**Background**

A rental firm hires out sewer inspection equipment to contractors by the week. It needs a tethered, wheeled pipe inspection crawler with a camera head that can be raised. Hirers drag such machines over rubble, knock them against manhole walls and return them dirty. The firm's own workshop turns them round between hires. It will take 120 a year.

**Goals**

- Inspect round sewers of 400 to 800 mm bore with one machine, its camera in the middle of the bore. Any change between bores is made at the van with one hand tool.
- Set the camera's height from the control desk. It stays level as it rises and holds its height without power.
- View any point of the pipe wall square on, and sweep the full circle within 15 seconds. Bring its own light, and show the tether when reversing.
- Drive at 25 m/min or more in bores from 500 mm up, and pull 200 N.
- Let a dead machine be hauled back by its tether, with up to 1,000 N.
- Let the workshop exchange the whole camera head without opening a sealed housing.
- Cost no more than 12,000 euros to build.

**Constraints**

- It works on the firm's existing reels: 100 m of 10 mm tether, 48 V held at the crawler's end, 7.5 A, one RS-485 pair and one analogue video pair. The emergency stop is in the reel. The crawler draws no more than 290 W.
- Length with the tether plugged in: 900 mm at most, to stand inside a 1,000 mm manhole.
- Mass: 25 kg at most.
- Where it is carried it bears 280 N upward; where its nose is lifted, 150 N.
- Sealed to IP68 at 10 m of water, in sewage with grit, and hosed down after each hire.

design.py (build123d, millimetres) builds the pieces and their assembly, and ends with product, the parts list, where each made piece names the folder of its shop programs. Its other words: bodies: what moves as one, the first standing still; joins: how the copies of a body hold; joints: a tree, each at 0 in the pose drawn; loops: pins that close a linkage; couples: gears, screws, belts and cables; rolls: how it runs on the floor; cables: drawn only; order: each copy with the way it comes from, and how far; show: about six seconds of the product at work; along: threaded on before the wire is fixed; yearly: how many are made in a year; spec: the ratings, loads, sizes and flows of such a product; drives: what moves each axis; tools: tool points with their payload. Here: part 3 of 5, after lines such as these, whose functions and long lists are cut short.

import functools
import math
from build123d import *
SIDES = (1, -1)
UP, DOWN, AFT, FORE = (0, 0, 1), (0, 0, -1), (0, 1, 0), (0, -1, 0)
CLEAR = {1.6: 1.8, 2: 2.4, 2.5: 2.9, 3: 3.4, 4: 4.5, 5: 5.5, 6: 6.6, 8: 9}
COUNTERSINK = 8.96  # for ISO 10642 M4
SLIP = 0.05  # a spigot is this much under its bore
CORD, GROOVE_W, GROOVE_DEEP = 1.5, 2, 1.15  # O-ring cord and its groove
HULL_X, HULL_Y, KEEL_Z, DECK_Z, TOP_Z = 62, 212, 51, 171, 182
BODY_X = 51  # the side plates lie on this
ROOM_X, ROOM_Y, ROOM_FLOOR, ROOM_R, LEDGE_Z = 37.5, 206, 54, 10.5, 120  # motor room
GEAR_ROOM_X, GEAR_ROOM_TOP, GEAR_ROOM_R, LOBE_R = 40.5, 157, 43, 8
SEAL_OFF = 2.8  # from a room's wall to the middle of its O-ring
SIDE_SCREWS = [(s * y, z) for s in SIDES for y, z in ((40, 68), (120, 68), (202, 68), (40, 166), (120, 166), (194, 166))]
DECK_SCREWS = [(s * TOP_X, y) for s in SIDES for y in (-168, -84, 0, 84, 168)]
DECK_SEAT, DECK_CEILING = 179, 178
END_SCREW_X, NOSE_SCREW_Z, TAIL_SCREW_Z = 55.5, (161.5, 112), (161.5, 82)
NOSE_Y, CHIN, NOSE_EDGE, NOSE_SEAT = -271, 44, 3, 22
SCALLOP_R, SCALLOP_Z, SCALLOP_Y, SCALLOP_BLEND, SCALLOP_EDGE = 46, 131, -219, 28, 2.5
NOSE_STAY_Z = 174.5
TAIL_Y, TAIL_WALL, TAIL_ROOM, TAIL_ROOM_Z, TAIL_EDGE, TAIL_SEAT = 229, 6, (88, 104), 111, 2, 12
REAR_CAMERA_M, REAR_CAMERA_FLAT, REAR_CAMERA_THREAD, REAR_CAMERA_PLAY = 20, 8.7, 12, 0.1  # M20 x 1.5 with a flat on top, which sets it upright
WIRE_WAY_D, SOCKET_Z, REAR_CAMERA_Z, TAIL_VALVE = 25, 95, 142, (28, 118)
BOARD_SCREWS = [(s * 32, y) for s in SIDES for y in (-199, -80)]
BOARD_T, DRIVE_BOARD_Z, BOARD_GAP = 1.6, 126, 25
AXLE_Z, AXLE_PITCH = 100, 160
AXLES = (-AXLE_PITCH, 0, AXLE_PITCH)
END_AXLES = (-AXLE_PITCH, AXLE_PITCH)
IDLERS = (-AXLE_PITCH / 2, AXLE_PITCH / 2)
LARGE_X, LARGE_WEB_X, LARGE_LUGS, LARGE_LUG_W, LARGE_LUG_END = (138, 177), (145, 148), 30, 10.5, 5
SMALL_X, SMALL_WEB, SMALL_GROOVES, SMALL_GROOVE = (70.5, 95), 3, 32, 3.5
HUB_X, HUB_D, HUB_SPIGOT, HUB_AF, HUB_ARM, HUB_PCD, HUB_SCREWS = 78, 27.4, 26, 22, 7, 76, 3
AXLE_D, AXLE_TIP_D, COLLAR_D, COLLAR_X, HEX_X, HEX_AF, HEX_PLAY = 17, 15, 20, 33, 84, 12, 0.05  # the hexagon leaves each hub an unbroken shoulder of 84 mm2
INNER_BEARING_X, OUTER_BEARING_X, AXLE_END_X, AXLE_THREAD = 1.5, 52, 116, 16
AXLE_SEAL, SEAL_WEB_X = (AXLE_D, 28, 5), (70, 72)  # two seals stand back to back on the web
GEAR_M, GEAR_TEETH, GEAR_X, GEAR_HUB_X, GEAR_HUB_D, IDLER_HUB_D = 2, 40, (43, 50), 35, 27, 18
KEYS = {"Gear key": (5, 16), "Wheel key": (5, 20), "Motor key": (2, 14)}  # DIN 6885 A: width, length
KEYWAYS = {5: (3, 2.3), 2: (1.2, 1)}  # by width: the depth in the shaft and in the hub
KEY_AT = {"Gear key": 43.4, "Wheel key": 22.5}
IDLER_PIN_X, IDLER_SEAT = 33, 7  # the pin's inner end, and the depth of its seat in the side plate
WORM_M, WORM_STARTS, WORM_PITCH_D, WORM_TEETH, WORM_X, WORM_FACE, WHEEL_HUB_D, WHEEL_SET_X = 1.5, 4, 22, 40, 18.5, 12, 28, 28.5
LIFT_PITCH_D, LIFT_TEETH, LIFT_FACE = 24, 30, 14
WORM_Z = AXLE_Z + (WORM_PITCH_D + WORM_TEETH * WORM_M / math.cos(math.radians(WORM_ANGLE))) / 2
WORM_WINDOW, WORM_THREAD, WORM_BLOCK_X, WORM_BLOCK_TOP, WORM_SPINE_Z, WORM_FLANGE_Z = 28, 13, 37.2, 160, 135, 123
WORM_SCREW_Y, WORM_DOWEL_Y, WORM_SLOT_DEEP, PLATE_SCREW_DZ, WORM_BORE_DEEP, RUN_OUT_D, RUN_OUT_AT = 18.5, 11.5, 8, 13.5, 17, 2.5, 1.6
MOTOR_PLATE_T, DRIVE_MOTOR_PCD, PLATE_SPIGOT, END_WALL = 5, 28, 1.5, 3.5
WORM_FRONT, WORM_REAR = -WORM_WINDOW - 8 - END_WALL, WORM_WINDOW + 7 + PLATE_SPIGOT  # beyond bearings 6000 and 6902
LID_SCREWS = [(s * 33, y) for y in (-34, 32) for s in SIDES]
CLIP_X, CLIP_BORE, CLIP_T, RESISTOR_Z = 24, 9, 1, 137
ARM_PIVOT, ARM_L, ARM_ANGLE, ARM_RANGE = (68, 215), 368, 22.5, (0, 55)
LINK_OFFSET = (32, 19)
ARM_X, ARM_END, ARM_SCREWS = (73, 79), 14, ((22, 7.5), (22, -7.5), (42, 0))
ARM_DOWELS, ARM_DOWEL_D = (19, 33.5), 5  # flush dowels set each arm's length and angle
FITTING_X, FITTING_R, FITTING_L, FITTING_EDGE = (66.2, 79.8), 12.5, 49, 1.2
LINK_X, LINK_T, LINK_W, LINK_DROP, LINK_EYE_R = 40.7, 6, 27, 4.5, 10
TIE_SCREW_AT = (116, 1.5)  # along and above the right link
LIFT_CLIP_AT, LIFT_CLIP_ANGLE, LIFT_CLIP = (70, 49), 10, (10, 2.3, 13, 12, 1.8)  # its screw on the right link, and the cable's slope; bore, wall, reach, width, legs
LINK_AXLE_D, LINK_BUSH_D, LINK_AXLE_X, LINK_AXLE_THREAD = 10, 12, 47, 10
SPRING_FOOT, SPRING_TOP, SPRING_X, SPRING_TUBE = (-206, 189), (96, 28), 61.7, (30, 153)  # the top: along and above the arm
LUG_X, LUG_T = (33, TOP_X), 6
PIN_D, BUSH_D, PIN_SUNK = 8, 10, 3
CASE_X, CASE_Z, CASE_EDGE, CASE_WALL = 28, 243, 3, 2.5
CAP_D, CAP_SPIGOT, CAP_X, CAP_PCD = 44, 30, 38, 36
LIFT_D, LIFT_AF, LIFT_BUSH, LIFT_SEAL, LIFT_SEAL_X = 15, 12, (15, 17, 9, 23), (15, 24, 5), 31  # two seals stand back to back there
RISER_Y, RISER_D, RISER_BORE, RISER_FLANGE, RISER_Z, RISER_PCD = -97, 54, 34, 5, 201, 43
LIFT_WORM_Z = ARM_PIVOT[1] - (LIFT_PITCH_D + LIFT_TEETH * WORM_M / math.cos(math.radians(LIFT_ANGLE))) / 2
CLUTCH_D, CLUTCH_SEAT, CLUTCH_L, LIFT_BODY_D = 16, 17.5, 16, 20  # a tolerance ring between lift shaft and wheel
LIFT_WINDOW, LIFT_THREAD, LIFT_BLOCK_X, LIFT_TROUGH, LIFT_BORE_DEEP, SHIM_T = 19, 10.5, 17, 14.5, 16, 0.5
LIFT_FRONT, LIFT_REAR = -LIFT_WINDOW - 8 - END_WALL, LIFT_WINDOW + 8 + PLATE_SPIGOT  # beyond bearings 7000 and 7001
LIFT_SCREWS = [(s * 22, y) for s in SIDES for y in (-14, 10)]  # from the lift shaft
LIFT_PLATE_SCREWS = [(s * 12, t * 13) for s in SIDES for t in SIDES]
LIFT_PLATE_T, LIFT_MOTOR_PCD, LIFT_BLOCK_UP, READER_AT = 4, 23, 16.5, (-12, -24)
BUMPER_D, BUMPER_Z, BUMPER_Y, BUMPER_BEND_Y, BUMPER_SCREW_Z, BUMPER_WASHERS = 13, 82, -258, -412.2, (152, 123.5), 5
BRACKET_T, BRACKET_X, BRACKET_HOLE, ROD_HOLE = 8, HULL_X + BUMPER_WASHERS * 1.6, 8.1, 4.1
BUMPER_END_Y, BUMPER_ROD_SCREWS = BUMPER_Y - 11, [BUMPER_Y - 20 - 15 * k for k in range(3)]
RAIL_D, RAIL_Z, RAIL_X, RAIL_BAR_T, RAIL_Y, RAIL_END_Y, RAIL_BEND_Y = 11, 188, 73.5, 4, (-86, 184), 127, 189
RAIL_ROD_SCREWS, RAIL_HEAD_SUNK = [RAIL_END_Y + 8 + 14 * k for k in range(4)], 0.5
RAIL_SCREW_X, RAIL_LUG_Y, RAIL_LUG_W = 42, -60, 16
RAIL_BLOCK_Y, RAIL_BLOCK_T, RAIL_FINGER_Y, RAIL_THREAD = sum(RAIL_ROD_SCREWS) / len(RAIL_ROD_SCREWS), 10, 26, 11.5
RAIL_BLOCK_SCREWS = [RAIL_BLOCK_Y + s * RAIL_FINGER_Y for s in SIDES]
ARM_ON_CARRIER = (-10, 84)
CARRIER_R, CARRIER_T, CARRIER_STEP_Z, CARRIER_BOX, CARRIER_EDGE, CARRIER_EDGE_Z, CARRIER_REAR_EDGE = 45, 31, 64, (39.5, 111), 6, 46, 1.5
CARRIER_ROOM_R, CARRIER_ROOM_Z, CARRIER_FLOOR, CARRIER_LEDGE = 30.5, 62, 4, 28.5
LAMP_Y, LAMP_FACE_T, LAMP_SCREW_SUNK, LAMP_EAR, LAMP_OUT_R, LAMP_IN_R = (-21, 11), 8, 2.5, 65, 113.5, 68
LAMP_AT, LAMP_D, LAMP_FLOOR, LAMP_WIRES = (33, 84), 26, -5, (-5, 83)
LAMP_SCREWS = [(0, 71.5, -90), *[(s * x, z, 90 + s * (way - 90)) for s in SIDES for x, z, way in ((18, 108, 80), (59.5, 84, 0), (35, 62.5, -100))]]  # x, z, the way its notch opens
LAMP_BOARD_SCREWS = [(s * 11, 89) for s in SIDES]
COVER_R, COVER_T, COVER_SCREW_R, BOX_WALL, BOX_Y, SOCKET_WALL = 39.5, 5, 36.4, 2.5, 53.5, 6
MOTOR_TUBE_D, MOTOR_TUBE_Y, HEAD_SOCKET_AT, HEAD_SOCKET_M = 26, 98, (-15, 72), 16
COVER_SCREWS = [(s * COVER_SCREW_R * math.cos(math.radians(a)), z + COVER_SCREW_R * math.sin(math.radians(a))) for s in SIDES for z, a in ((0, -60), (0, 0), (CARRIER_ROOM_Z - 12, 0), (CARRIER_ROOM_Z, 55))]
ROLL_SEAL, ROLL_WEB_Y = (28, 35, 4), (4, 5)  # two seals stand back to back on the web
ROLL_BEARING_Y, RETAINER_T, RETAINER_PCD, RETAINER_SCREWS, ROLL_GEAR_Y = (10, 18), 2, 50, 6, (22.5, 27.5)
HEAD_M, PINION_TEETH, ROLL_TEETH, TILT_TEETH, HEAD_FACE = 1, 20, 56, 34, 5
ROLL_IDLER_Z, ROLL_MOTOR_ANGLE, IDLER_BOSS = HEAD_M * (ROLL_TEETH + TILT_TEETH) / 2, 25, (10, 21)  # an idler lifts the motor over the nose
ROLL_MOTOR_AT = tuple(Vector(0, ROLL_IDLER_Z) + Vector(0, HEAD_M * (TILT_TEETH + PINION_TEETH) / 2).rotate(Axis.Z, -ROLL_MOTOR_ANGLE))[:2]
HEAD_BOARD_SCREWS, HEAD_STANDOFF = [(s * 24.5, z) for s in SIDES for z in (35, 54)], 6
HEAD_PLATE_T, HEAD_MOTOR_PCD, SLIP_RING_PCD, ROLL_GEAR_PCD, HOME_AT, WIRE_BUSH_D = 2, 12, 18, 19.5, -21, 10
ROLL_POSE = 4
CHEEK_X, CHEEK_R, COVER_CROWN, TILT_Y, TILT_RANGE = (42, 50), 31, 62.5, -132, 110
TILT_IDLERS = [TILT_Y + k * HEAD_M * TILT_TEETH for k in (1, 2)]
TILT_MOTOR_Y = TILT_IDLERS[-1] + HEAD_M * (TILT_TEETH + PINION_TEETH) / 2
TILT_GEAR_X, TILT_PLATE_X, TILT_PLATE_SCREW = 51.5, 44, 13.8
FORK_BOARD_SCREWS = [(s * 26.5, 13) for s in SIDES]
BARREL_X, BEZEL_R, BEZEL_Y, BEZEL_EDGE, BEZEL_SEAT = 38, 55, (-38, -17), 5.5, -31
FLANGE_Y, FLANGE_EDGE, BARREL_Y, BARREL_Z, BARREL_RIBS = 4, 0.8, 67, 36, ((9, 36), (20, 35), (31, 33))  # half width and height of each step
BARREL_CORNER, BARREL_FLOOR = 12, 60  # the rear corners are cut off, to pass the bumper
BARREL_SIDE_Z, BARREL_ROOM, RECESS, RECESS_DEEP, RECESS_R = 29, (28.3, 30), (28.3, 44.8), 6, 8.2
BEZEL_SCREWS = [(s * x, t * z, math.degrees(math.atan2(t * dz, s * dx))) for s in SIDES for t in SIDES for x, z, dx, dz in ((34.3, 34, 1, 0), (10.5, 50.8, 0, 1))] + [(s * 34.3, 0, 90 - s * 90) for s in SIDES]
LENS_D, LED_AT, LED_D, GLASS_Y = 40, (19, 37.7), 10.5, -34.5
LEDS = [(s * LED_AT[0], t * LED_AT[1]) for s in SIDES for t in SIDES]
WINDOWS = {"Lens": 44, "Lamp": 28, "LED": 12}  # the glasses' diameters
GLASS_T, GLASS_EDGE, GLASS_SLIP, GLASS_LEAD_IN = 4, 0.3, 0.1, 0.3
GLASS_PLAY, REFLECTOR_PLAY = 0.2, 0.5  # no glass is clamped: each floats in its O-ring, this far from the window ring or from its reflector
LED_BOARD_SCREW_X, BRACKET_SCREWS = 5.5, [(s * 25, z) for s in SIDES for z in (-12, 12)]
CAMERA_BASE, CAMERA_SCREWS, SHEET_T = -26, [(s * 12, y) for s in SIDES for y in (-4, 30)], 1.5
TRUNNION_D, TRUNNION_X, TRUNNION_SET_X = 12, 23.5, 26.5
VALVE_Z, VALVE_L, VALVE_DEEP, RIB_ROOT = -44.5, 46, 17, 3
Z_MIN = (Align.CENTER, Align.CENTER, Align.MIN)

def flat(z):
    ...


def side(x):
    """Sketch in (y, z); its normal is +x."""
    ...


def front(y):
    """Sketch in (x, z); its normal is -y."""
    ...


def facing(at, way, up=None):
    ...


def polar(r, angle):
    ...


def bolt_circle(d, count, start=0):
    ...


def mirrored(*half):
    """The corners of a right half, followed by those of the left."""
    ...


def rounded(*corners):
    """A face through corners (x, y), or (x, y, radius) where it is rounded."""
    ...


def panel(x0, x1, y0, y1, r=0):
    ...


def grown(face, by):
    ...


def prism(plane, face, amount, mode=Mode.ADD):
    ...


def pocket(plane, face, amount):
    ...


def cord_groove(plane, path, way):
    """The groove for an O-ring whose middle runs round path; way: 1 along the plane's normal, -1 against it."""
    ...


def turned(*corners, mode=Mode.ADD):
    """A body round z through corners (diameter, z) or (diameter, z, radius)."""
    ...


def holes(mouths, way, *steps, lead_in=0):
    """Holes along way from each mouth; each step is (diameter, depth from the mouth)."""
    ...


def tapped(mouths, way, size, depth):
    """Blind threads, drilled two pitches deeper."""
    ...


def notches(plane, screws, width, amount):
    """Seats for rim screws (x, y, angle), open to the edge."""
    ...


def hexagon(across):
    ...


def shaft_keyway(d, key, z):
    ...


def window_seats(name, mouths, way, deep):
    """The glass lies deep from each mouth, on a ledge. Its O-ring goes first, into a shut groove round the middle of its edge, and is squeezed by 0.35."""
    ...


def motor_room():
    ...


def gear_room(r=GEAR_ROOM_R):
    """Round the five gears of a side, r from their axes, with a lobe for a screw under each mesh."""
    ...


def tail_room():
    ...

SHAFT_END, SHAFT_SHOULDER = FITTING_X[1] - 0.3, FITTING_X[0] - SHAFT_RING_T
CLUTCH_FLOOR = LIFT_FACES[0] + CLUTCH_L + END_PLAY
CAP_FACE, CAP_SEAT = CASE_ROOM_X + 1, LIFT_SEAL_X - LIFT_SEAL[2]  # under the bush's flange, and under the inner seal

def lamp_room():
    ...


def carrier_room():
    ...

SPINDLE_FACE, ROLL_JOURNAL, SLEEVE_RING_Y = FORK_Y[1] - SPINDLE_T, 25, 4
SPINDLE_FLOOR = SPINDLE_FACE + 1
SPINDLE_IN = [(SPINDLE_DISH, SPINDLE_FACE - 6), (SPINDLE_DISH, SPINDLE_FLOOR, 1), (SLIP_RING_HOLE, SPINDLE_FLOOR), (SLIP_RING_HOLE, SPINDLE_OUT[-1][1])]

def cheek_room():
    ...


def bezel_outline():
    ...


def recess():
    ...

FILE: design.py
@functools.cache
def make_barrel():
    """Holds the zoom camera."""
    face, (x, z) = BEZEL_Y[1], BARREL_ROOM
    rib = [(x, -14, 8.3), (TRUNNION_X, -7, 8), (TRUNNION_X, 7, 8), (x, 14, 8.3)]
    with BuildPart() as barrel:
        prism(front(BARREL_Y), panel(-BARREL_X, BARREL_X, -BARREL_SIDE_Z, BARREL_SIDE_Z), BARREL_Y - FLANGE_Y)
        for half, height in BARREL_RIBS:
            prism(flat(-height), rounded(*mirrored((half + RIB_ROOT, FLANGE_Y), (half, FLANGE_Y, RIB_ROOT), (half, BARREL_Y))), 2 * height)  # round where it meets the flange
        prism(front(FLANGE_Y), bezel_outline(), FLANGE_Y - face)
        chamfer(barrel.faces().sort_by(Axis.Y)[0].edges(), FLANGE_EDGE)
        for s in SIDES:
            pocket(flat(-BARREL_Z), rounded((s * BARREL_X, BARREL_Y - BARREL_CORNER), (s * BARREL_X, BARREL_Y), (s * (BARREL_X - BARREL_CORNER), BARREL_Y)), 2 * BARREL_Z)
        pocket(front(face), rounded(*mirrored((x, -RECESS[1], RECESS_R), *rib, (x, RECESS[1], RECESS_R))), -RECESS_DEEP)
        pocket(front(face), rounded(*mirrored((x, -z, 8.3), *rib, (x, z, 8.3))), face - BARREL_FLOOR)
        cord_groove(front(face), grown(recess(), SEAL_OFF - 0.6), -1)
        tapped([(x, face, z) for x, z, _ in BEZEL_SCREWS], AFT, 3, 7)
        holes([(0, FLANGE_Y, VALVE_Z)], FORE, (5, 7.5), (4.2, VALVE_DEEP))  # it breaks into the recess
        with Locations(facing((0, FLANGE_Y - VALVE_DEEP, VALVE_Z), FORE)):
            Cone(2.1, 0, 1.2, align=Z_MIN, mode=Mode.SUBTRACT)
        for s in SIDES:
            holes([(s * BARREL_X, 0, 0)], (-s, 0, 0), (TRUNNION_D, BARREL_X - TRUNNION_X + 1), lead_in=0.8)
            holes([(s * TRUNNION_SET_X, face, 0)], AFT, (3, -face))
    return barrel.part


@functools.cache
def make_bezel():
    face, back = BEZEL_Y
    floor = back - RECESS_DEEP
    with BuildPart() as bezel:
        prism(front(back), bezel_outline(), back - face)
        chamfer(bezel.faces().sort_by(Axis.Y)[0].edges(), BEZEL_EDGE)
        pocket(front(back), recess(), RECESS_DEEP)
        holes([(0, face, 0)], AFT, (LENS_D, back - face), lead_in=2.5)
        holes([(x, face, z) for x, z in LEDS], AFT, (LED_D, back - face), lead_in=3)
        window_seats("Lens", [(0, floor, 0)], FORE, floor - GLASS_Y)
        window_seats("LED", [(x, floor, z) for x, z in LEDS], FORE, floor - GLASS_Y)
        notches(front(BEZEL_SEAT), BEZEL_SCREWS, 6.4, BEZEL_SEAT - face)
        holes([(x, back, z) for x, z, _ in BEZEL_SCREWS], FORE, (CLEAR[3], back - BEZEL_SEAT))
        tapped([(x, floor, z) for x, z in BRACKET_SCREWS + [(s * LED_BOARD_SCREW_X, t * LED_AT[1]) for s in SIDES for t in SIDES]], FORE, 2.5, 5.5)
    return bezel.part


BRACKET_Y, BRACKET_END, BRACKET_HALF, BRACKET_LOW, BRACKET_TOP, BRACKET_LENS = BEZEL_Y[1] - RECESS_DEEP, 37, (28, 19), -17, 24, 36
RING_TIGHT = 0.08
WINDOW_RING = (38, WINDOWS["Lens"] + GLASS_SLIP + RING_TIGHT, BRACKET_Y - GLASS_Y - GLASS_T - GLASS_PLAY)  # bore, outside, length


@functools.cache
def make_window_ring():  # a soft backing for the lens window, under the camera bracket
    return make_ring(*WINDOW_RING)


@functools.cache
def make_camera_bracket():
    """An angle behind the bezel, with the camera on its shelf"""
    t, low = SHEET_T, CAMERA_BASE - SHEET_T
    with BuildPart() as bracket:
        prism(side(-BRACKET_HALF[1]), rounded((BRACKET_Y, -16), (BRACKET_Y, low, 2 * t), (BRACKET_END, low), (BRACKET_END, CAMERA_BASE), (BRACKET_Y + t, CAMERA_BASE, t), (BRACKET_Y + t, -16)), 2 * BRACKET_HALF[1])
        prism(front(BRACKET_Y + t), panel(-BRACKET_HALF[0], BRACKET_HALF[0], BRACKET_LOW, BRACKET_TOP, 2), t)
        holes([(0, BRACKET_Y, 0)], AFT, (BRACKET_LENS, t))
        holes([(x, BRACKET_Y, z) for x, z in BRACKET_SCREWS], AFT, (CLEAR[2.5], t))
        holes([(x, y, low) for x, y in CAMERA_SCREWS], UP, (CLEAR[2], t))
    return bracket.part


# ---------------------------------------------------------------- boards
BOARD_Y = (-203, -48)
DRIVE_BOARD = panel(-36, 36, *BOARD_Y, 4)
CONTROL_BOARD = panel(-36, 36, BOARD_Y[0], -74, 4)
HEAD_BOARD = panel(-29, 29, 10, 59, 2)
FORK_BOARD = rounded(*mirrored((30.5, 5, 2), (30.5, 17.5, 3), (17, 31, 4)))
LAMP_BOARD = grown(lamp_room(), -0.5)
LED_BOARD = panel(-26, 26, -6.2, 6.2, 6)


def board(outline, screws, hole):
    with BuildPart() as bare:
        prism(Plane.XY, outline, BOARD_T)
        holes([(x, y, 0) for x, y in screws], UP, (hole, BOARD_T))
    return bare.part


@functools.cache
def make_drive_board():
    return board(DRIVE_BOARD, BOARD_SCREWS, 3.2)


@functools.cache
def make_control_board():
    return board(CONTROL_BOARD, BOARD_SCREWS, 3.2)


@functools.cache
def make_head_board():
    return board(HEAD_BOARD, HEAD_BOARD_SCREWS, 3.2)


@functools.cache
def make_fork_board():
    return board(FORK_BOARD, FORK_BOARD_SCREWS, 2.7)


@functools.cache
def make_lamp_board():
    return board(LAMP_BOARD, LAMP_BOARD_SCREWS, 3.2)


@functools.cache
def make_led_board():
    return board(LED_BOARD, [(s * LED_BOARD_SCREW_X, 0) for s in SIDES], 2.7)


# ---------------------------------------------------------------- bought parts
BEARINGS = {"6000": (10, 26, 8), "6002": (15, 32, 9), "6203": (17, 40, 12), "6801": (12, 21, 5), "6902": (15, 28, 7), "7000": (10, 26, 8), "7001": (12, 28, 8)}
ROLLER_BEARING, ROLLER_CIRCLE, ROLLER_CORNER = (25, 41, 8), 32.7, 2.1  # crossed rollers
CAP_HEADS = {1.6: (3, 1.5), 2: (3.8, 1.5), 2.5: (4.5, 2), 3: (5.5, 2.5), 4: (7, 3), 5: (8.5, 4)}  # ISO 4762: head, key
BUTTON_HEADS = {3: (5.7, 2), 5: (9.5, 3), 6: (10.5, 4), 8: (14, 5)}  # ISO 7380
# Gearmotors: diameter, length, boss, shaft, its length, screw circle, screws, their size, the first one's angle
DRIVE_MOTOR, LIFT_MOTOR, HEAD_MOTOR = (36, 128, 20, 8, 22, DRIVE_MOTOR_PCD, 4, 3, 45), (28, 84, 14, 6, 20, LIFT_MOTOR_PCD, 4, 2.5, 0), (16, 64, 7, 3, 13, HEAD_MOTOR_PCD, 2, 1.6, 0)
SHAFT_FLAT, GLAND_H, LIFT_CABLE_D, TETHER_D, PLUG_L, HEAD_PLUG_L, SPRING_EYE_T = 0.5, 28, 10, 10, 86, 50, 8
REFLECTORS = {kind: (WINDOWS[kind] - 0.5, room - REFLECTOR_PLAY) for kind, room in (("Lamp", LAMP_FLOOR - BOARD_T - LAMP_Y[0]), ("LED", BRACKET_Y - GLASS_Y - GLASS_T))}  # diameter, height
# Where the cables end on the boards, in each board's own frame
DRIVE_PLUGS = {"supply": (-14, -55), "left motor": (27, -55), "right motor": (-27, -55), "lift motor": (0, -55), "brake": (13, -55), "ribbon": (0, -197)}
CONTROL_PLUGS = {"data": (-14, -81), "left encoder": (23, -90), "right encoder": (-23, -90), "lift encoder": (-26, -104), "rear camera": (12, -81), "head": (0, RISER_Y + 8), "ribbon": (0, -197)}
HEAD_PLUGS = {"lift cable": (-9, 52), "lamp": (7, 52), "motor": (14, 44), "home": (22, 15), "camera ring": (-6, 15), "tilt ring": (6, 15)}
FORK_PLUGS = {"camera ring": (-6, 10), "tilt ring": (6, 10), "camera": (-17.5, 12), "lights": (-14, 21), "motor": (-2, 23), "sensor": (17, 18)}
LED_PLUG = (13, 0)
SLIP_RING_L, SLIP_RING_STEM, SLIP_RING_FLANGE, CAMERA_HALF, CAMERA_Y = 24, (7.4, 8), 1.5, 16, (-18, 40)


def shank(size, length):
    return [(0, -length), (0.76 * size, -length), (size, 0.12 * size - length), (size, 0)]


def button(head, height, z=0):
    return [(head, z), (head, z + 0.15 * height), (0.78 * head, z + 0.75 * height, 0.4 * head), (0.4 * head, z + height), (0, z + height)]


@functools.cache
def make_cap_screw(size, length):
    head, key = CAP_HEADS[size]
    with BuildPart() as screw:
        turned(*shank(size, length), (head, 0), (head, 0.9 * size), (0.91 * head, size), (0, size))
        pocket(flat(size), hexagon(key), -0.55 * size)
    return screw.part


@functools.cache
def make_button_screw(size, length):
    head, key = BUTTON_HEADS[size]
    with BuildPart() as screw:
        turned(*shank(size, length), *button(head, 0.55 * size))
        pocket(flat(0.55 * size), hexagon(key), -0.35 * size)
    return screw.part


@functools.cache
def make_sunk_screw(length):
    """M4; the head's face lies on z = 0."""
    with BuildPart() as screw:
        turned(*shank(4, length)[:-1], (4, 2 - COUNTERSINK / 2), (COUNTERSINK, 0), (0, 0))
        pocket(flat(0), hexagon(2.5), -1.8)
    return screw.part


@functools.cache
def make_nut():  # M4
    with BuildPart() as nut:
        prism(Plane.XY, hexagon(7), 3.2)
        holes([(0, 0, 0)], UP, (4, 3.2))
    return nut.part


@functools.cache
def make_set_screw(size, length):
    with BuildPart() as screw:
        turned(*shank(size, length), (0, 0))
        pocket(flat(0), hexagon(size / 2), -0.4 * length)
    return screw.part


@functools.cache
def make_shoulder_screw(shoulder, thread, head):
    """Button head, shoulder 8 f9, M6; the shoulder stands on z = 0."""
    with BuildPart() as screw:
        turned(*shank(6, thread), (PIN_D - SLIP, 0), (PIN_D - SLIP, shoulder), *button(13, head, shoulder))
        pocket(flat(shoulder + head), hexagon(4), -2.5)
    return screw.part


@functools.cache
def make_ring(bore, outside, height):
    """A washer, a plain bush or an encoder's ring; with no bore, a sensor or a magnet."""
    with BuildPart() as ring:
        turned((bore, 0), (outside, 0), (outside, height), (bore, height))
    return ring.part


def make_inner_ring(number):
    bore, outside, width = BEARINGS[number]
    return make_ring(bore, bore + 0.32 * (outside - bore), width)


def make_outer_ring(number):
    bore, outside, width = BEARINGS[number]
    return make_ring(bore + 0.36 * (outside - bore), outside, width)


@functools.cache
def make_thrust_ring(number, outer):
    """Of an angular contact bearing; its bore lies 0.005 under, within ISO 492. Its row of balls is drawn as one ridge."""
    bore, outside, width = BEARINGS[number]
    race = (bore + outside) / 2
    rim, land, d = (outside, race, race + 0.06) if outer else (bore - 0.005, race - 1, race)
    with BuildPart() as ring:
        turned((rim, 0), (land, 0), (land, width / 2 - 1.5), (d, width / 2 - 1.5), (d + 3, width / 2), (d, width / 2 + 1.5), (land, width / 2 + 1.5), (land, width), (rim, width))
    return ring.part


@functools.cache
def make_roller_inner_ring():
    """Its row of rollers is drawn as one ridge."""
    (bore, _, width), d, h = ROLLER_BEARING, ROLLER_CIRCLE, ROLLER_CORNER
    with BuildPart() as ring:
        turned((bore, 0.4), (bore + 0.8, 0), (d - 0.5, 0), (d - 0.5, width / 2 - h), (d, width / 2 - h), (d + 2 * h, width / 2), (d, width / 2 + h), (d - 0.5, width / 2 + h), (d - 0.5, width),
               (bore + 0.8, width), (bore, width - 0.4))
    return ring.part


@functools.cache
def make_roller_outer_ring():
    (_, outside, width), d, h = ROLLER_BEARING, ROLLER_CIRCLE + 0.5, ROLLER_CORNER
    with BuildPart() as ring:
        turned((d, 0), (outside - 0.8, 0), (outside, 0.4), (outside, width - 0.4), (outside - 0.8, width), (d, width), (d, width / 2 + h), (d + 2 * h, width / 2), (d, width / 2 - h))
    return ring.part


@functools.cache
def make_dowel(d, length):
    with BuildPart() as pin:
        turned((0, 0), (0.8 * d, 0), (d, 0.1 * d), (d, length - 0.1 * d), (0.8 * d, length), (0, length))
    return pin.part


@functools.cache
def make_key(width, length):
    with BuildPart() as key:
        prism(Plane.XY, panel(-length / 2, length / 2, -width / 2, width / 2, width / 2), width)
    return key.part


@functools.cache
def make_flanged_bush(bore, outside, length, flange):
    """Its flange stands on z = 0."""
    with BuildPart() as bush:
        turned((bore, 1 - length), (outside - 0.6, 1 - length), (outside, 1.8 - length), (outside, 0), (flange, 0), (flange, 1), (bore, 1))
    return bush.part

@functools.cache
def make_shaft_seal(shaft, outside, width):
    """Its closed side lies on z = 0; lip and spring face +z, and hold the pressure that comes from there."""
    section = [(0.93, 0), (1, 0.1), (1, 0.9), (0.93, 1), (0.72, 1), (0.72, 0.28), (0.4, 0.28), (0.45, 0.9), (0.29, 0.95), (0, 0.72), (0.26, 0.28), (0.28, 0)]
    with BuildPart() as seal:
        turned(*[(shaft + a * (outside - shaft), b * width) for a, b in section])
    return seal.part


@functools.cache
def make_o_ring(bore, cord):
    with BuildPart() as ring:
        Torus((bore + cord) / 2, cord / 2)
    return ring.part


COVER_RINGS = {"Deck O-ring": (motor_room, SEAL_OFF), "Side O-ring": (gear_room, SEAL_OFF), "Tail O-ring": (tail_room, SEAL_OFF), "Lamp O-ring": (lamp_room, SEAL_OFF - 0.6),
               "Carrier O-ring": (carrier_room, SEAL_OFF - 0.6), "Cheek O-ring": (cheek_room, SEAL_OFF - 0.6), "Bezel O-ring": (recess, SEAL_OFF - 0.6)}


def ring_path(name):
    room, off = COVER_RINGS[name]
    return grown(room(), off).outer_wire()


@functools.cache
def make_cover_ring(name):
    """An O-ring as it lies in its groove."""
    path = ring_path(name)
    with BuildPart() as ring:
        with BuildSketch(Plane(path @ 0, z_dir=path % 0)):
            Circle(CORD / 2)
        sweep(path=path)
    return ring.part


@functools.cache
def make_standoff(length, stud):
    with BuildPart() as post:
        prism(Plane.XY, Rot(0, 0, 30) * hexagon(5.5), length)
        turned(*shank(3, stud)[:-1], (3, -0.75), (2.35, -0.75), (2.35, 0), (0, 0))
        holes([(0, 0, length)], DOWN, (3, min(6, length - 1.5)))
    return post.part


def motor_screws(motor):
    return bolt_circle(motor[5], motor[6], motor[8])


@functools.cache
def make_motor(motor):
    """Gearbox, motor and encoder; the face lies on z = 0."""
    d, length, boss, shaft, *_, size, _ = motor
    with BuildPart() as case:
        turned((0, -length), (d - 3, -length), (d - 1, 1 - length), (d - 1, -0.35 * length), (d, -0.35 * length), (d, 0), (boss - SLIP, 0), (boss - SLIP, 1.5), (0, 1.5))
        holes([(0, 0, 1.5)], DOWN, (shaft + 0.06, d / 2 + 1.5))
        holes([(0, 0, -d / 2)], UP, (2 * shaft + 0.06, 2.05))
        holes([(x, y, 0) for x, y in motor_screws(motor)], DOWN, (size, 2.4 * size))
    return case.part


def motor_key_at(motor):
    return motor[4] - KEYS["Motor key"][1] / 2 - 1


@functools.cache
def make_motor_shaft(motor):
    """Its planet carrier holds it in the gearbox. Its keyway, or on the small ones its flat, faces +x."""
    d, _, _, shaft, length = motor[:5]
    with BuildPart() as output:
        turned((0, -d / 2), (2 * shaft, -d / 2), (2 * shaft, 2 - d / 2), (shaft, 2 - d / 2), (shaft, length - 0.3), (shaft - 0.6, length), (0, length))
        if motor == HEAD_MOTOR:
            pocket(flat(2), panel(shaft / 2 - SHAFT_FLAT, shaft, -shaft, shaft), length)
        else:
            shaft_keyway(shaft, "Motor key", motor_key_at(motor))
    return output.part


@functools.cache
def make_spring_eye():
    """The gas spring lies along z from its lower pin, which runs along x."""
    with BuildPart() as eye:
        turned((0, 6), (10, 6), (14, 12), (14, SPRING_TUBE[0]), (0, SPRING_TUBE[0]))
        pocket(side(SPRING_EYE_T / 2), panel(-10, 10, 0, 12), 4)
        pocket(side(-SPRING_EYE_T / 2), panel(-10, 10, 0, 12), -4)
        prism(side(-SPRING_EYE_T / 2), panel(-10, 10, -10, 10, 10), SPRING_EYE_T)
        holes([(-SPRING_EYE_T / 2, 0, 0)], (1, 0, 0), (PIN_D + 0.05, SPRING_EYE_T))
    return eye.part


@functools.cache
def make_spring_tube():
    start, end = SPRING_TUBE
    with BuildPart() as tube:
        turned((0, start), (20, start, 3), (20, start + 4), (18.6, start + 5.5), (20, start + 7), (20, end - 13), (18.6, end - 11.5), (20, end - 10), (20, end, 2.5), (8.06, end), (8.06, start + 6), (0, start + 6))
    return tube.part


@functools.cache
def make_spring_rod():
    """Drawn from its upper pin."""
    with BuildPart() as rod:
        turned((0, -135), (8, -135), (8, -20), (10, -20), (10, -10), (7, -6), (0, -6))
        prism(side(-SPRING_EYE_T / 2), panel(-7.5, 7.5, -7.5, 7.5, 7.5), SPRING_EYE_T)
        holes([(-SPRING_EYE_T / 2, 0, 0)], (1, 0, 0), (PIN_D + 0.05, SPRING_EYE_T))
    return rod.part


@functools.cache
def make_gland():
    with BuildPart() as gland:
        turned((0, -7), (18.6, -7), (20, -6.3), (20, 0), (21, 0), (21, 12), (23, 12), (23, GLAND_H, 1.5), (0, GLAND_H))
        prism(Plane.XY, hexagon(24), 6)
        prism(flat(11), hexagon(24), 9)
        holes([(0, 0, GLAND_H)], DOWN, (LIFT_CABLE_D + 0.4, GLAND_H + 7))
    return gland.part


@functools.cache
def make_tether_socket():
    with BuildPart() as socket:
        turned((0, -16), (16, -16), (16, -9), (18.6, -9), (20, -8.3), (20, 0), (22, 0), (22, 18), (0, 18))
        prism(Plane.XY, hexagon(24), 4)
    return socket.part


@functools.cache
def make_tether_plug():  # its locking ring screws onto the socket
    with BuildPart() as plug:
        turned((22, 6), (27, 6), (28, 7), (28, 23), (27, 24), (23, 24), (23, 56), (17, 60), (TETHER_D + 3, PLUG_L), (0, PLUG_L), (0, 18), (22, 18))
    return plug.part


@functools.cache
def make_head_socket():
    with BuildPart() as socket:
        turned((0, -8), (HEAD_SOCKET_M - 1.4, -8), (HEAD_SOCKET_M, -7.3), (HEAD_SOCKET_M, 0), (20, 0), (20, 3), (16, 3), (16, 13), (0, 13))
    return socket.part


@functools.cache
def make_head_plug():  # moulded onto the lift cable; its locking ring screws onto the socket
    with BuildPart() as plug:
        turned((16, 4), (19, 4), (20, 4.5), (20, 17.5), (19, 18), (17, 18), (17, 34), (LIFT_CABLE_D + 2, HEAD_PLUG_L), (0, HEAD_PLUG_L), (0, 13), (16, 13))
    return plug.part


@functools.cache
def make_brake_resistor():  # TO-247; it lies on z = 0, with its leads toward -x
    with BuildPart() as resistor:
        prism(Plane.XY, panel(-15, 6, -8, 8), 5)
        holes([(0, 0, 0)], UP, (CLEAR[3], 5))
    return resistor.part


def p_clip(screw, bore, wall, reach, width, legs):
    """Drawn from its screw, with its loop toward -x."""
    r = bore / 2 + wall
    with BuildPart() as clip:
        with BuildSketch(front(width / 2)):
            add(panel(-reach, width / 2, 0, legs))
            with Locations((-reach, r)):
                Circle(r)
                Circle(bore / 2, mode=Mode.SUBTRACT)
        extrude(amount=width)
        holes([(0, 0, 0)], UP, (CLEAR[screw], legs))
    return clip.part


@functools.cache
def make_cable_clip():
    return p_clip(3, CLIP_BORE, CLIP_T, LID_SCREWS[0][0] - CLIP_X, 8, 2 * CLIP_T)


@functools.cache
def make_lift_clip():  # its rubber lining is drawn as part of its band
    return p_clip(5, *LIFT_CLIP)


@functools.cache
def make_rear_camera():
    d, end = REAR_CAMERA_M, -REAR_CAMERA_THREAD
    with BuildPart() as camera:
        turned((0, -22), (17, -22), (17, end), (d - 1.4, end), (d, end + 0.7), (d, 0), (28, 0), (28, 5), (25, 7), (21, 7), (20, 6), (0, 6))
        pocket(flat(0), panel(REAR_CAMERA_FLAT, d, -d, d), end)
    return camera.part


@functools.cache
def make_camera_nut():
    with BuildPart() as nut:
        prism(Plane.XY, hexagon(24), 3)
        holes([(0, 0, 0)], UP, (REAR_CAMERA_M, 3))
    return nut.part


@functools.cache
def make_fill_valve():
    with BuildPart() as valve:
        turned(*shank(5, 6), (6.5, 0), (6.5, VALVE_L - 16), (9, VALVE_L - 16), (9, VALVE_L, 1), (0, VALVE_L))
        prism(Plane.XY, hexagon(8), 3)
        prism(flat(VALVE_L - 13), hexagon(10), 11)
    return valve.part


@functools.cache
def make_window(kind):
    """Its edge is polished for the O-ring, and bevelled to slide through it."""
    d, e = WINDOWS[kind], GLASS_EDGE
    with BuildPart() as glass:
        turned((0, 0), (d - 2 * e, 0), (d, e), (d, GLASS_T - e), (d - 2 * e, GLASS_T), (0, GLASS_T))
    return glass.part


@functools.cache
def make_reflector(kind):
    """A cup in a round holder. It is glued on the board, round its LED, and its rim stops the window when deep water pushes that in."""
    (d, height), mouth = REFLECTORS[kind], WINDOWS[kind] - 2
    with BuildPart() as cup:
        turned((6, 0), (d, 0), (d, height), (mouth, height), (0.86 * mouth, 0.45 * height, height), (6, 0.6))
    return cup.part


@functools.cache
def make_zoom_camera():
    """Drawn from the tilt axis; only its lens is shown."""
    with BuildPart() as camera:
        prism(front(CAMERA_Y[1]), panel(-CAMERA_HALF, CAMERA_HALF, CAMERA_BASE, 22, 2), CAMERA_Y[1] - CAMERA_Y[0])
        with Locations(facing((0, CAMERA_Y[0], 0), FORE)):
            Cylinder(BRACKET_LENS / 2 - 0.5, 12, align=Z_MIN)
        holes([(0, CAMERA_Y[0] - 12, 0)], AFT, (29, 1.5), (24, 3), (18, 4.5))
        holes([(x, y, CAMERA_BASE) for x, y in CAMERA_SCREWS], UP, (2, 4.5))
    return camera.part


@functools.cache
def make_slip_ring():
    """The flange's seat lies on z = 0, the capsule beyond -z; it turns with the fork"""
    with BuildPart() as capsule:
        turned((0, 8 - SLIP_RING_L), (5.06, 8 - SLIP_RING_L), (5.06, -SLIP_RING_L), (12, -SLIP_RING_L), (12, 0), (23, 0), (23, SLIP_RING_FLANGE), (0, SLIP_RING_FLANGE))
        holes([(x, y, 0) for x, y in bolt_circle(SLIP_RING_PCD, 3)], UP, (CLEAR[2], SLIP_RING_FLANGE))
    return capsule.part


@functools.cache
def make_slip_ring_rotor():  # its stem stands still in the wire bush
    (d, length), end = SLIP_RING_STEM, -SLIP_RING_L
    with BuildPart() as rotor:
        turned((0, end - length), (d - 0.6, end - length), (d, end - length + 0.3), (d, end - 0.2), (5, end - 0.2), (5, end + 8), (0, end + 8))
    return rotor.part


@functools.cache
def make_wire_bush():  # rubber: it grips the slip ring's stem without binding it, and guards its wires; drawn from the roll plate's back
    bore = SLIP_RING_STEM[0] - 0.3
    with BuildPart() as bush:
        turned((bore, 1), (WIRE_BUSH_D + 2.5, 1), (WIRE_BUSH_D + 2.5, 0), (WIRE_BUSH_D + 0.2, 0), (WIRE_BUSH_D + 0.2, -6.5), (WIRE_BUSH_D - 0.8, -7.5), (bore + 0.8, -7.5), (bore, -7))
    return bush.part


@functools.cache
def make_home_switch():
    with BuildPart() as switch:
        turned(*shank(4, 2.4), (4, 12), (0, 12))
        prism(Plane.XY, hexagon(6), 2)
    return switch.part


@functools.cache
def make_encoder_reader():  # drawn from its screw
    with BuildPart() as reader:
        prism(side(-3.5), rounded((-4, 0), (9.3, 0), (9.3, 22), (4.5, 22), (4.5, 3), (-4, 3)), 7)
        holes([(0, 0, 0)], UP, (CLEAR[3], 3))
    return reader.part


# ---------------------------------------------------------------- where every copy stands; the left side comes first
ARM_U, ARM_V = Vector(0, *polar(1, 180 - ARM_ANGLE)), Vector(0, *polar(1, 90 - ARM_ANGLE))
SHAFT_AT = Vector(0, *ARM_PIVOT)
LAMP_PIN_AT = SHAFT_AT + ARM_U * ARM_L
LINK_FOOT_AT, LINK_TOP_AT = (at + Vector(0, *LINK_OFFSET) for at in (SHAFT_AT, LAMP_PIN_AT))
SPRING_FOOT_AT, SPRING_TOP_AT = Vector(0, *SPRING_FOOT), SHAFT_AT + ARM_U * SPRING_TOP[0] + ARM_V * SPRING_TOP[1]
SPRING_WAY = (SPRING_TOP_AT - SPRING_FOOT_AT).normalized()
LIFT_DRIVE = Pos(0, ARM_PIVOT[0], LIFT_WORM_Z)
CARRIER = Pos(LAMP_PIN_AT - Vector(0, *ARM_ON_CARRIER))
FORK = CARRIER * Rot(0, ROLL_POSE, 0)
CAMERA = FORK * Pos(0, TILT_Y, 0)
PLATE_BACK, RING_SUNK, LEFT = CARRIER_LEDGE + HEAD_PLATE_T, GROOVE_DEEP - CORD / 2, (1, 0, 0)


def along(z):
    return Pos(0, 0, z)


def back(z):
    """At z, turned end for end."""
    return Pos(0, 0, z) * Rot(180, 0, 0)


def outward(at, x=0, up=UP):
    """On both sides, x from the middle plane, with z pointing out."""
    return [facing(Vector(at) + Vector(s * x, 0, 0), (s, 0, 0), up) for s in SIDES]


def in_arm_plane(at, x, thickness):
    """Flat pieces of the lift, on both sides, from x outward."""
    return [facing(at + Vector(face, 0, 0), (-1, 0, 0), ARM_U) for face in (x + thickness, -x)]


def aft(x, y, z):
    return facing((x, y, z), AFT, UP)


def fore(x, y, z):
    return facing((x, y, z), FORE, UP)


def radial(z, r):
    """On a shaft's +x side, with z pointing out."""
    return facing((r, 0, z), LEFT, UP)


def axles(ys):
    return [facing((0, y, AXLE_Z), (s, 0, 0), UP) for s in SIDES for y in ys]


def back_to_back(axes, near, far):
    """Pairs of seals: the first of each faces -z from near, the second +z from far."""
    return [at * seal for at in axes for seal in (back(near), along(far))]


def meshing(tooth, teeth, toward, others):
    """Where a tooth stands on a gear of others teeth that lies toward an angle from a gear with a tooth at the first angle."""
    return toward + 180 + (180 - teeth * (tooth - toward)) / others


def key_seat(d, key, z):
    return radial(z, d / 2 - KEYWAYS[KEYS[key][0]][0])


def fixing(motor, seat):
    """A motor's screws, in its own frame."""
    return [Pos(x, y, seat) for x, y in motor_screws(motor)]


ALL_AXLES, OUTER_AXLES, MIDDLE_AXLES, IDLER_AXES = axles(AXLES), axles(END_AXLES), axles([0]), axles(IDLERS)
HUBS, END_HUBS, MIDDLE_HUBS = ([at * Rot(0, 0, 60) for at in axes] for axes in (ALL_AXLES, OUTER_AXLES, MIDDLE_AXLES))
WORMS = [facing((s * WORM_X, 0, WORM_Z), AFT, DOWN) for s in SIDES]
DRIVE_MOTORS = [at * back(WORM_REAR + MOTOR_PLATE_T) for at in WORMS]
LIFT_SHAFT, LIFT_WORM = outward(SHAFT_AT, 0, ARM_U)[0], LIFT_DRIVE * facing((0, 0, 0), AFT, DOWN)
LIFT_GEARMOTOR = LIFT_WORM * back(LIFT_REAR + LIFT_PLATE_T)
REAR_FITTINGS, FRONT_FITTINGS = outward(SHAFT_AT, 0, ARM_U), outward(LAMP_PIN_AT, 0, -ARM_U)
LEFT_LINK, RIGHT_LINK = in_arm_plane(LINK_FOOT_AT, LINK_X, LINK_T)
LINK_CLIP = RIGHT_LINK * Pos(*LIFT_CLIP_AT, LINK_T) * Rot(0, 0, LIFT_CLIP_ANGLE - 90)
ARM_ENDS, LINK_ENDS = ([at for ends in zip(*pair) for at in ends] for pair in ((REAR_FITTINGS, FRONT_FITTINGS), (outward(LINK_FOOT_AT), outward(LINK_TOP_AT))))
ROLL_AXIS, TILT_AXES = FORK * aft(0, 0, 0), [CAMERA * at for at in outward((0, 0, 0), 0, FORE)]
ROLL_IDLER_TOOTH = meshing(ROLL_POSE, ROLL_TEETH, 0, TILT_TEETH)
ROLL_IDLER = CARRIER * aft(0, ROLL_GEAR_Y[0] - TILT_GEAR_X, ROLL_IDLER_Z) * Rot(0, 0, ROLL_IDLER_TOOTH)
HEAD_MOTORS = [CARRIER * facing((ROLL_MOTOR_AT[0], PLATE_BACK, ROLL_MOTOR_AT[1]), FORE, LEFT), FORK * facing((TILT_PLATE_X, TILT_MOTOR_Y, 0), LEFT, UP)]
HEAD_SHAFTS = [HEAD_MOTORS[0] * Rot(0, 0, 90 - meshing(ROLL_IDLER_TOOTH, TILT_TEETH, ROLL_MOTOR_ANGLE, PINION_TEETH)), HEAD_MOTORS[1] * Rot(0, 0, 180 / PINION_TEETH)]
PINIONS = [HEAD_SHAFTS[0] * back(PLATE_BACK - ROLL_GEAR_Y[0] + 6), HEAD_SHAFTS[1] * along(TILT_GEAR_X - 5 - TILT_PLATE_X)]
TILT_IDLER_AXES = [FORK * facing((0, y, 0), LEFT, FORE) for y in TILT_IDLERS]
SLIP_RING = ROLL_AXIS * back(SPINDLE_FLOOR)
GLASSES = {"Lens": [CAMERA * aft(0, GLASS_Y, 0)], "LED": [CAMERA * aft(x, GLASS_Y, z) for x, z in LEDS],
           "Lamp": [CARRIER * aft(s * LAMP_AT[0], LAMP_Y[0] - GLASS_T, LAMP_AT[1]) for s in SIDES]}
CONTROL_BOARD_Z, LID_TOP = DRIVE_BOARD_Z + BOARD_T + BOARD_GAP, WORM_BLOCK_TOP + SHEET_T
HEAD_BOARD_BACK, FORK_BOARD_FACE = PLATE_BACK + HEAD_STANDOFF + BOARD_T, SPINDLE_IN[0][1] - BOARD_T

AT = {
    # hull
    "Body": [Pos()], "Side plate": [Pos(), Rot(0, 0, 180)], "Deck": [Pos()], "Nose": [Pos()], "Tail": [Pos()], "Riser": [Pos(0, RISER_Y)],
    "Side screw": [facing((s * (HULL_X - 5.5), y, z), (s, 0, 0)) for s in SIDES for y, z in SIDE_SCREWS],
    "Deck screw": [Pos(x, y, DECK_SEAT) for x, y in DECK_SCREWS],
    "Nose screw": [fore(s * END_SCREW_X, -HULL_Y - NOSE_SEAT, z) for s in SIDES for z in NOSE_SCREW_Z],
    "Nose stay screw": [fore(0, SCALLOP_Y + 3, NOSE_STAY_Z)],
    "Tail screw": [aft(s * END_SCREW_X, HULL_Y + TAIL_SEAT, z) for s in SIDES for z in TAIL_SCREW_Z],
    "Riser screw": [Pos(x, RISER_Y + y, TOP_Z + RISER_FLANGE) for x, y in bolt_circle(RISER_PCD, 4, 45)],
    "Deck O-ring": [along(DECK_Z - RING_SUNK)], "Side O-ring": [turn * side(BODY_X - RING_SUNK).location for turn in (Pos(), Rot(0, 0, 180))],
    "Tail O-ring": [front(HULL_Y + RING_SUNK).location], "Riser O-ring": [Pos(0, RISER_Y, DECK_Z + 5 + GROOVE_W / 2)],
    "Gland": [Pos(0, RISER_Y, RISER_Z)],
    "Tether socket": [aft(0, TAIL_Y, SOCKET_Z)], "Tether plug": [aft(0, TAIL_Y, SOCKET_Z)], "Rear camera": [aft(0, TAIL_Y, REAR_CAMERA_Z)],
    "Rear camera nut": [fore(0, TAIL_Y - TAIL_WALL, REAR_CAMERA_Z)],
    "Fill valve": [aft(TAIL_VALVE[0], TAIL_Y, TAIL_VALVE[1]), CAMERA * aft(0, FLANGE_Y, VALVE_Z)],
    "Drive board": [along(DRIVE_BOARD_Z)], "Control board": [along(CONTROL_BOARD_Z)],
    "Short standoff": [Pos(x, y, LEDGE_Z) for x, y in BOARD_SCREWS], "Long standoff": [Pos(x, y, DRIVE_BOARD_Z + BOARD_T) for x, y in BOARD_SCREWS],
    "Board screw": [Pos(x, y, CONTROL_BOARD_Z + BOARD_T) for x, y in BOARD_SCREWS],
    # wheel drive
    "End axle": OUTER_AXLES, "Drive axle": MIDDLE_AXLES, "Axle gear": ALL_AXLES, "Worm wheel": MIDDLE_AXLES, "Worm": WORMS, "Worm block": [Pos()], "Motor plate": [Pos()],
    "Idler": [at * Rot(0, 0, 180 / GEAR_TEETH) for at in IDLER_AXES], "Idler pin": [at * along(IDLER_PIN_X) for at in IDLER_AXES],
    "Idler bush": [at * along(GEAR_ROOM_X + 0.25) for at in IDLER_AXES],
    "Axle bearing": [at * along(OUTER_BEARING_X) for at in ALL_AXLES], "Inner axle bearing": [at * along(INNER_BEARING_X) for at in ALL_AXLES],
    "Axle seal": back_to_back(ALL_AXLES, *SEAL_WEB_X),
    **{key: [at * key_seat(AXLE_D, key, KEY_AT[key]) for at in axes] for key, axes in (("Gear key", ALL_AXLES), ("Wheel key", MIDDLE_AXLES))},
    "Wheel set screw": [at * key_seat(AXLE_D, "Wheel key", WHEEL_SET_X) * along(KEYS["Wheel key"][0] + 5) for at in MIDDLE_AXLES],
    "Worm bearing": [at * along(WORM_WINDOW) for at in WORMS], "Worm end bearing": [at * along(-WORM_WINDOW - 8) for at in WORMS],
    "Drive motor": DRIVE_MOTORS, "Drive motor shaft": DRIVE_MOTORS,
    "Motor key": [at * key_seat(motor[3], "Motor key", motor_key_at(motor)) for at, motor in zip([*DRIVE_MOTORS, LIFT_GEARMOTOR], (DRIVE_MOTOR, DRIVE_MOTOR, LIFT_MOTOR))],
    "Drive motor screw": [at * screw for at in DRIVE_MOTORS for screw in fixing(DRIVE_MOTOR, MOTOR_PLATE_T - 3.1)],
    "Motor plate screw": [aft(0, WORM_REAR + MOTOR_PLATE_T, WORM_Z + s * PLATE_SCREW_DZ) for s in SIDES],
    "Worm block screw": [Pos(0, s * WORM_SCREW_Y, WORM_SPINE_Z) for s in SIDES], "Worm block dowel": [Pos(0, s * WORM_DOWEL_Y, LEDGE_Z - 4.5) for s in SIDES],
    "Worm lid": [along(WORM_BLOCK_TOP)], "Cable clip": [facing((x, y, LID_TOP), UP, (x, 0, 0)) for x, y in LID_SCREWS[:2]],
    "Lid screw": [Pos(x, y, LID_TOP + 2 * CLIP_T * (y < 0)) for x, y in LID_SCREWS],
    "Brake resistor": [facing((0, WORM_FRONT, RESISTOR_Z), FORE, DOWN)], "Resistor screw": [fore(0, WORM_FRONT - 5, RESISTOR_Z)],
    # wheels
    "Wheel hub": MIDDLE_HUBS, "End hub": END_HUBS, "Small rim": HUBS, "Small tyre": HUBS, "Extension": OUTER_AXLES, "Large rim": OUTER_AXLES, "Large tyre": OUTER_AXLES,
    "Rim screw": [at * Pos(x, y, SMALL_X[1]) for at in HUBS for x, y in bolt_circle(HUB_PCD, HUB_SCREWS)],
    "Small wheel washer": [at * along(SMALL_X[1]) for at in MIDDLE_AXLES], "Small wheel screw": [at * along(SMALL_X[1] + 2) for at in MIDDLE_AXLES],
    "Large wheel washer": [at * along(LARGE_WEB_X[1]) for at in OUTER_AXLES], "Large wheel screw": [at * along(LARGE_WEB_X[1] + 4) for at in OUTER_AXLES],
    # lift
    "Lift shaft": [LIFT_SHAFT], "Lift wheel": [outward(SHAFT_AT)[0] * Rot(0, 0, 180 / LIFT_TEETH)], "Clutch ring": [LIFT_SHAFT * along(CLUTCH_FLOOR - CLUTCH_L)],
    "Lift worm": [LIFT_WORM], "Lift block": [LIFT_DRIVE], "Lift motor plate": [LIFT_DRIVE],
    "Lift cap": outward(SHAFT_AT), "Shaft collar": outward(SHAFT_AT), "Lift bush": [at * back(CAP_FACE) for at in outward(SHAFT_AT)], "Lift seal": back_to_back(outward(SHAFT_AT), LIFT_SEAL_X, LIFT_SEAL_X),
    "Cap O-ring": outward(SHAFT_AT, CASE_X - 6 + GROOVE_W / 2),
    "Cap screw": [at * Pos(x, y) for at in outward(SHAFT_AT, CAP_X - 3.2) for x, y in bolt_circle(CAP_PCD, 4, 45)],
    "Lift worm bearing": [LIFT_WORM * along(LIFT_WINDOW)], "Lift end bearing": [LIFT_WORM * along(-LIFT_WINDOW - 8)], "Lift shim": [LIFT_WORM * along(-LIFT_WINDOW - 8 - SHIM_T)],
    "Lift motor": [LIFT_GEARMOTOR], "Lift motor shaft": [LIFT_GEARMOTOR], "Lift motor screw": [LIFT_GEARMOTOR * screw for screw in fixing(LIFT_MOTOR, LIFT_PLATE_T - 2.6)],
    "Lift plate screw": [LIFT_DRIVE * aft(x, LIFT_REAR + LIFT_PLATE_T, z) for x, z in LIFT_PLATE_SCREWS],
    "Lift block screw": [facing((x, ARM_PIVOT[0] + y, DECK_CEILING - 10), DOWN) for x, y in LIFT_SCREWS],
    "Encoder ring": [LIFT_SHAFT * along(READER_AT[0] - 2)], "Encoder reader": [LIFT_DRIVE * Pos(*READER_AT, LIFT_BLOCK_UP)], "Reader screw": [LIFT_DRIVE * Pos(*READER_AT, LIFT_BLOCK_UP + 3)],
    "Arm": in_arm_plane(SHAFT_AT, ARM_X[0], ARM_X[1] - ARM_X[0]), "Spring lug": in_arm_plane(SHAFT_AT, ARM_X[0] - LUG_T, LUG_T),
    "Clip link": [RIGHT_LINK], "Lift clip": [LINK_CLIP], "Lift clip screw": [LINK_CLIP * along(LIFT_CLIP[4])], "Link": [LEFT_LINK], "Tie screw": [RIGHT_LINK * Pos(*TIE_SCREW_AT) * back(0)],
    "Rear fitting": REAR_FITTINGS, "Front fitting": FRONT_FITTINGS,
    "Arm screw": [at * Pos(u, v, ARM_X[1]) for at in ARM_ENDS for u, v in ARM_SCREWS], "Arm dowel": [at * Pos(u, 0, ARM_X[1] - 12) for at in ARM_ENDS for u in ARM_DOWELS],
    "Shaft ring": outward(SHAFT_AT, SHAFT_SHOULDER, ARM_U), "Shaft washer": outward(SHAFT_AT, FITTING_X[1]), "Shaft screw": outward(SHAFT_AT, FITTING_X[1] + 1.6),
    "Arm bush": [at * back(FITTING_X[0]) for at in FRONT_FITTINGS], "Arm pin": outward(LAMP_PIN_AT, LAMP_EAR - PIN_SUNK),
    "Link bush": [at * back(LINK_X) for at in LINK_ENDS], "Link axle": LINK_ENDS[:2],
    "Link washer": [at * along(LINK_AXLE_X) for at in LINK_ENDS], "Link screw": [at * along(LINK_AXLE_X + 1.6) for at in LINK_ENDS],
    "Link spacer": outward(LINK_FOOT_AT, CASE_X), "Spacer": outward(SPRING_FOOT_AT, LUG_X[1]),
    "Gas spring": [facing(SPRING_FOOT_AT + Vector(s * SPRING_X, 0, 0), SPRING_WAY, LEFT) for s in SIDES],
    "Gas spring rod": [facing(SPRING_TOP_AT + Vector(s * SPRING_X, 0, 0), SPRING_WAY, LEFT) for s in SIDES],
    "Spring foot pin": outward(SPRING_FOOT_AT, LUG_X[1]), "Spring top pin": [at * back(ARM_X[0] - LUG_T) for at in outward(SPRING_TOP_AT)],
    # bumper and rail
    "Bumper": [Pos(0, BUMPER_BEND_Y, BUMPER_Z)], "Bumper bracket": [side(x).location for x in (BRACKET_X, -BRACKET_X - BRACKET_T)],
    "Bumper washer": [at for k in range(BUMPER_WASHERS) for z in BUMPER_SCREW_Z for at in outward((0, BUMPER_Y, z), HULL_X + 1.6 * k)],
    "Bumper screw": [at for z in BUMPER_SCREW_Z for at in outward((0, BUMPER_Y, z), BRACKET_X + BRACKET_T)],
    "Bumper rod screw": [at for y in BUMPER_ROD_SCREWS for at in outward((0, y, BUMPER_Z), BRACKET_X + BRACKET_T + BUMPER_D)],
    "Bumper nut": [at * back(BRACKET_X) for y in BUMPER_ROD_SCREWS for at in outward((0, y, BUMPER_Z))],
    "Rail rod screw": [at for y in RAIL_ROD_SCREWS for at in outward((0, y, RAIL_Z), RAIL_X + RAIL_BAR_T + RAIL_D - RAIL_HEAD_SUNK)],
    "Rail": [Pos(0, RAIL_BEND_Y, RAIL_Z) * Rot(0, 0, 180)], "Rail bar": [side(x).location for x in (RAIL_X, -RAIL_X - RAIL_BAR_T)],
    **{name: [facing((s * RAIL_SCREW_X, y, TOP_Z), UP, (s, 0, 0)) for s in SIDES] for name, y in (("Rail lug", RAIL_LUG_Y), ("Rail block", RAIL_BLOCK_Y))},
    "Rail screw": [Pos(s * RAIL_SCREW_X, RAIL_LUG_Y, TOP_Z + LUG_T) for s in SIDES],
    "Rail block screw": [Pos(s * RAIL_SCREW_X, y, TOP_Z + RAIL_BLOCK_T) for s in SIDES for y in RAIL_BLOCK_SCREWS],
    # carrier and lamp
    "Carrier": [CARRIER], "Lamp face": [CARRIER], "Carrier cover": [CARRIER],
    "Lamp screw": [CARRIER * fore(x, LAMP_Y[0] - LAMP_FACE_T + LAMP_SCREW_SUNK, z) for x, z, _ in LAMP_SCREWS],
    "Cover screw": [CARRIER * aft(x, CARRIER_T + COVER_T, z) for x, z in COVER_SCREWS],
    "Lamp O-ring": [CARRIER * front(LAMP_Y[0] + RING_SUNK).location], "Carrier O-ring": [CARRIER * front(CARRIER_T - RING_SUNK).location],
    "Lamp board": [CARRIER * front(LAMP_FLOOR).location], "Lamp board screw": [CARRIER * fore(x, LAMP_FLOOR - BOARD_T, z) for x, z in LAMP_BOARD_SCREWS],
    "Lamp reflector": [CARRIER * fore(s * LAMP_AT[0], LAMP_FLOOR - BOARD_T, LAMP_AT[1]) for s in SIDES],
    "Roll bearing": [CARRIER * aft(0, ROLL_BEARING_Y[0], 0)], "Roll seal": back_to_back([CARRIER * aft(0, 0, 0)], *ROLL_WEB_Y), "Retainer": [CARRIER * aft(0, ROLL_BEARING_Y[1], 0)],
    "Retainer screw": [CARRIER * aft(x, ROLL_BEARING_Y[1] + RETAINER_T, z) for x, z in bolt_circle(RETAINER_PCD, RETAINER_SCREWS)],
    "Roll idler": [ROLL_IDLER], "Roll idler pin": [CARRIER * fore(0, PLATE_BACK, ROLL_IDLER_Z)], "Roll plate": [CARRIER * front(PLATE_BACK).location], "Wire bush": [CARRIER * aft(0, PLATE_BACK, 0)],
    "Head standoff": [CARRIER * aft(x, PLATE_BACK, z) for x, z in HEAD_BOARD_SCREWS],
    "Head board": [CARRIER * front(HEAD_BOARD_BACK).location], "Head board screw": [CARRIER * aft(x, HEAD_BOARD_BACK, z) for x, z in HEAD_BOARD_SCREWS],

    **{name: [CARRIER * aft(HEAD_SOCKET_AT[0], BOX_Y, HEAD_SOCKET_AT[1])] for name in ("Head socket", "Head plug")},
    "Home switch": [CARRIER * aft(0, PLATE_BACK, HOME_AT)], "Home magnet": [ROLL_AXIS * Pos(HOME_AT, 0, ROLL_GEAR_Y[1] - 2)],
    "Head motor": HEAD_MOTORS, "Head motor shaft": HEAD_SHAFTS, "Pinion": PINIONS,
    "Head motor screw": [at * screw for at in HEAD_MOTORS for screw in fixing(HEAD_MOTOR, HEAD_PLATE_T)],
    "Pinion set screw": [at * radial(2.5, HEAD_MOTOR[3] / 2 - SHAFT_FLAT + 3) for at in PINIONS],
    # fork
    "Fork": [FORK], "Spindle": [ROLL_AXIS], "Roll gear": [ROLL_AXIS], "Cheek cover": [FORK, FORK * Rot(0, 180, 0)],
    "Spindle O-ring": [ROLL_AXIS * along(SPINDLE_FACE - 4 + GROOVE_W / 2)], "Seal sleeve": [ROLL_AXIS], "Sleeve O-ring": [ROLL_AXIS * along(SLEEVE_RING_Y + GROOVE_W / 2)],
    "Slip ring": [SLIP_RING], "Slip ring screw": [SLIP_RING * Pos(x, y, SLIP_RING_FLANGE) for x, y in bolt_circle(SLIP_RING_PCD, 3)],
    "Fork board": [FORK * front(SPINDLE_IN[0][1]).location], "Fork board screw": [FORK * fore(x, FORK_BOARD_FACE, z) for x, z in FORK_BOARD_SCREWS],
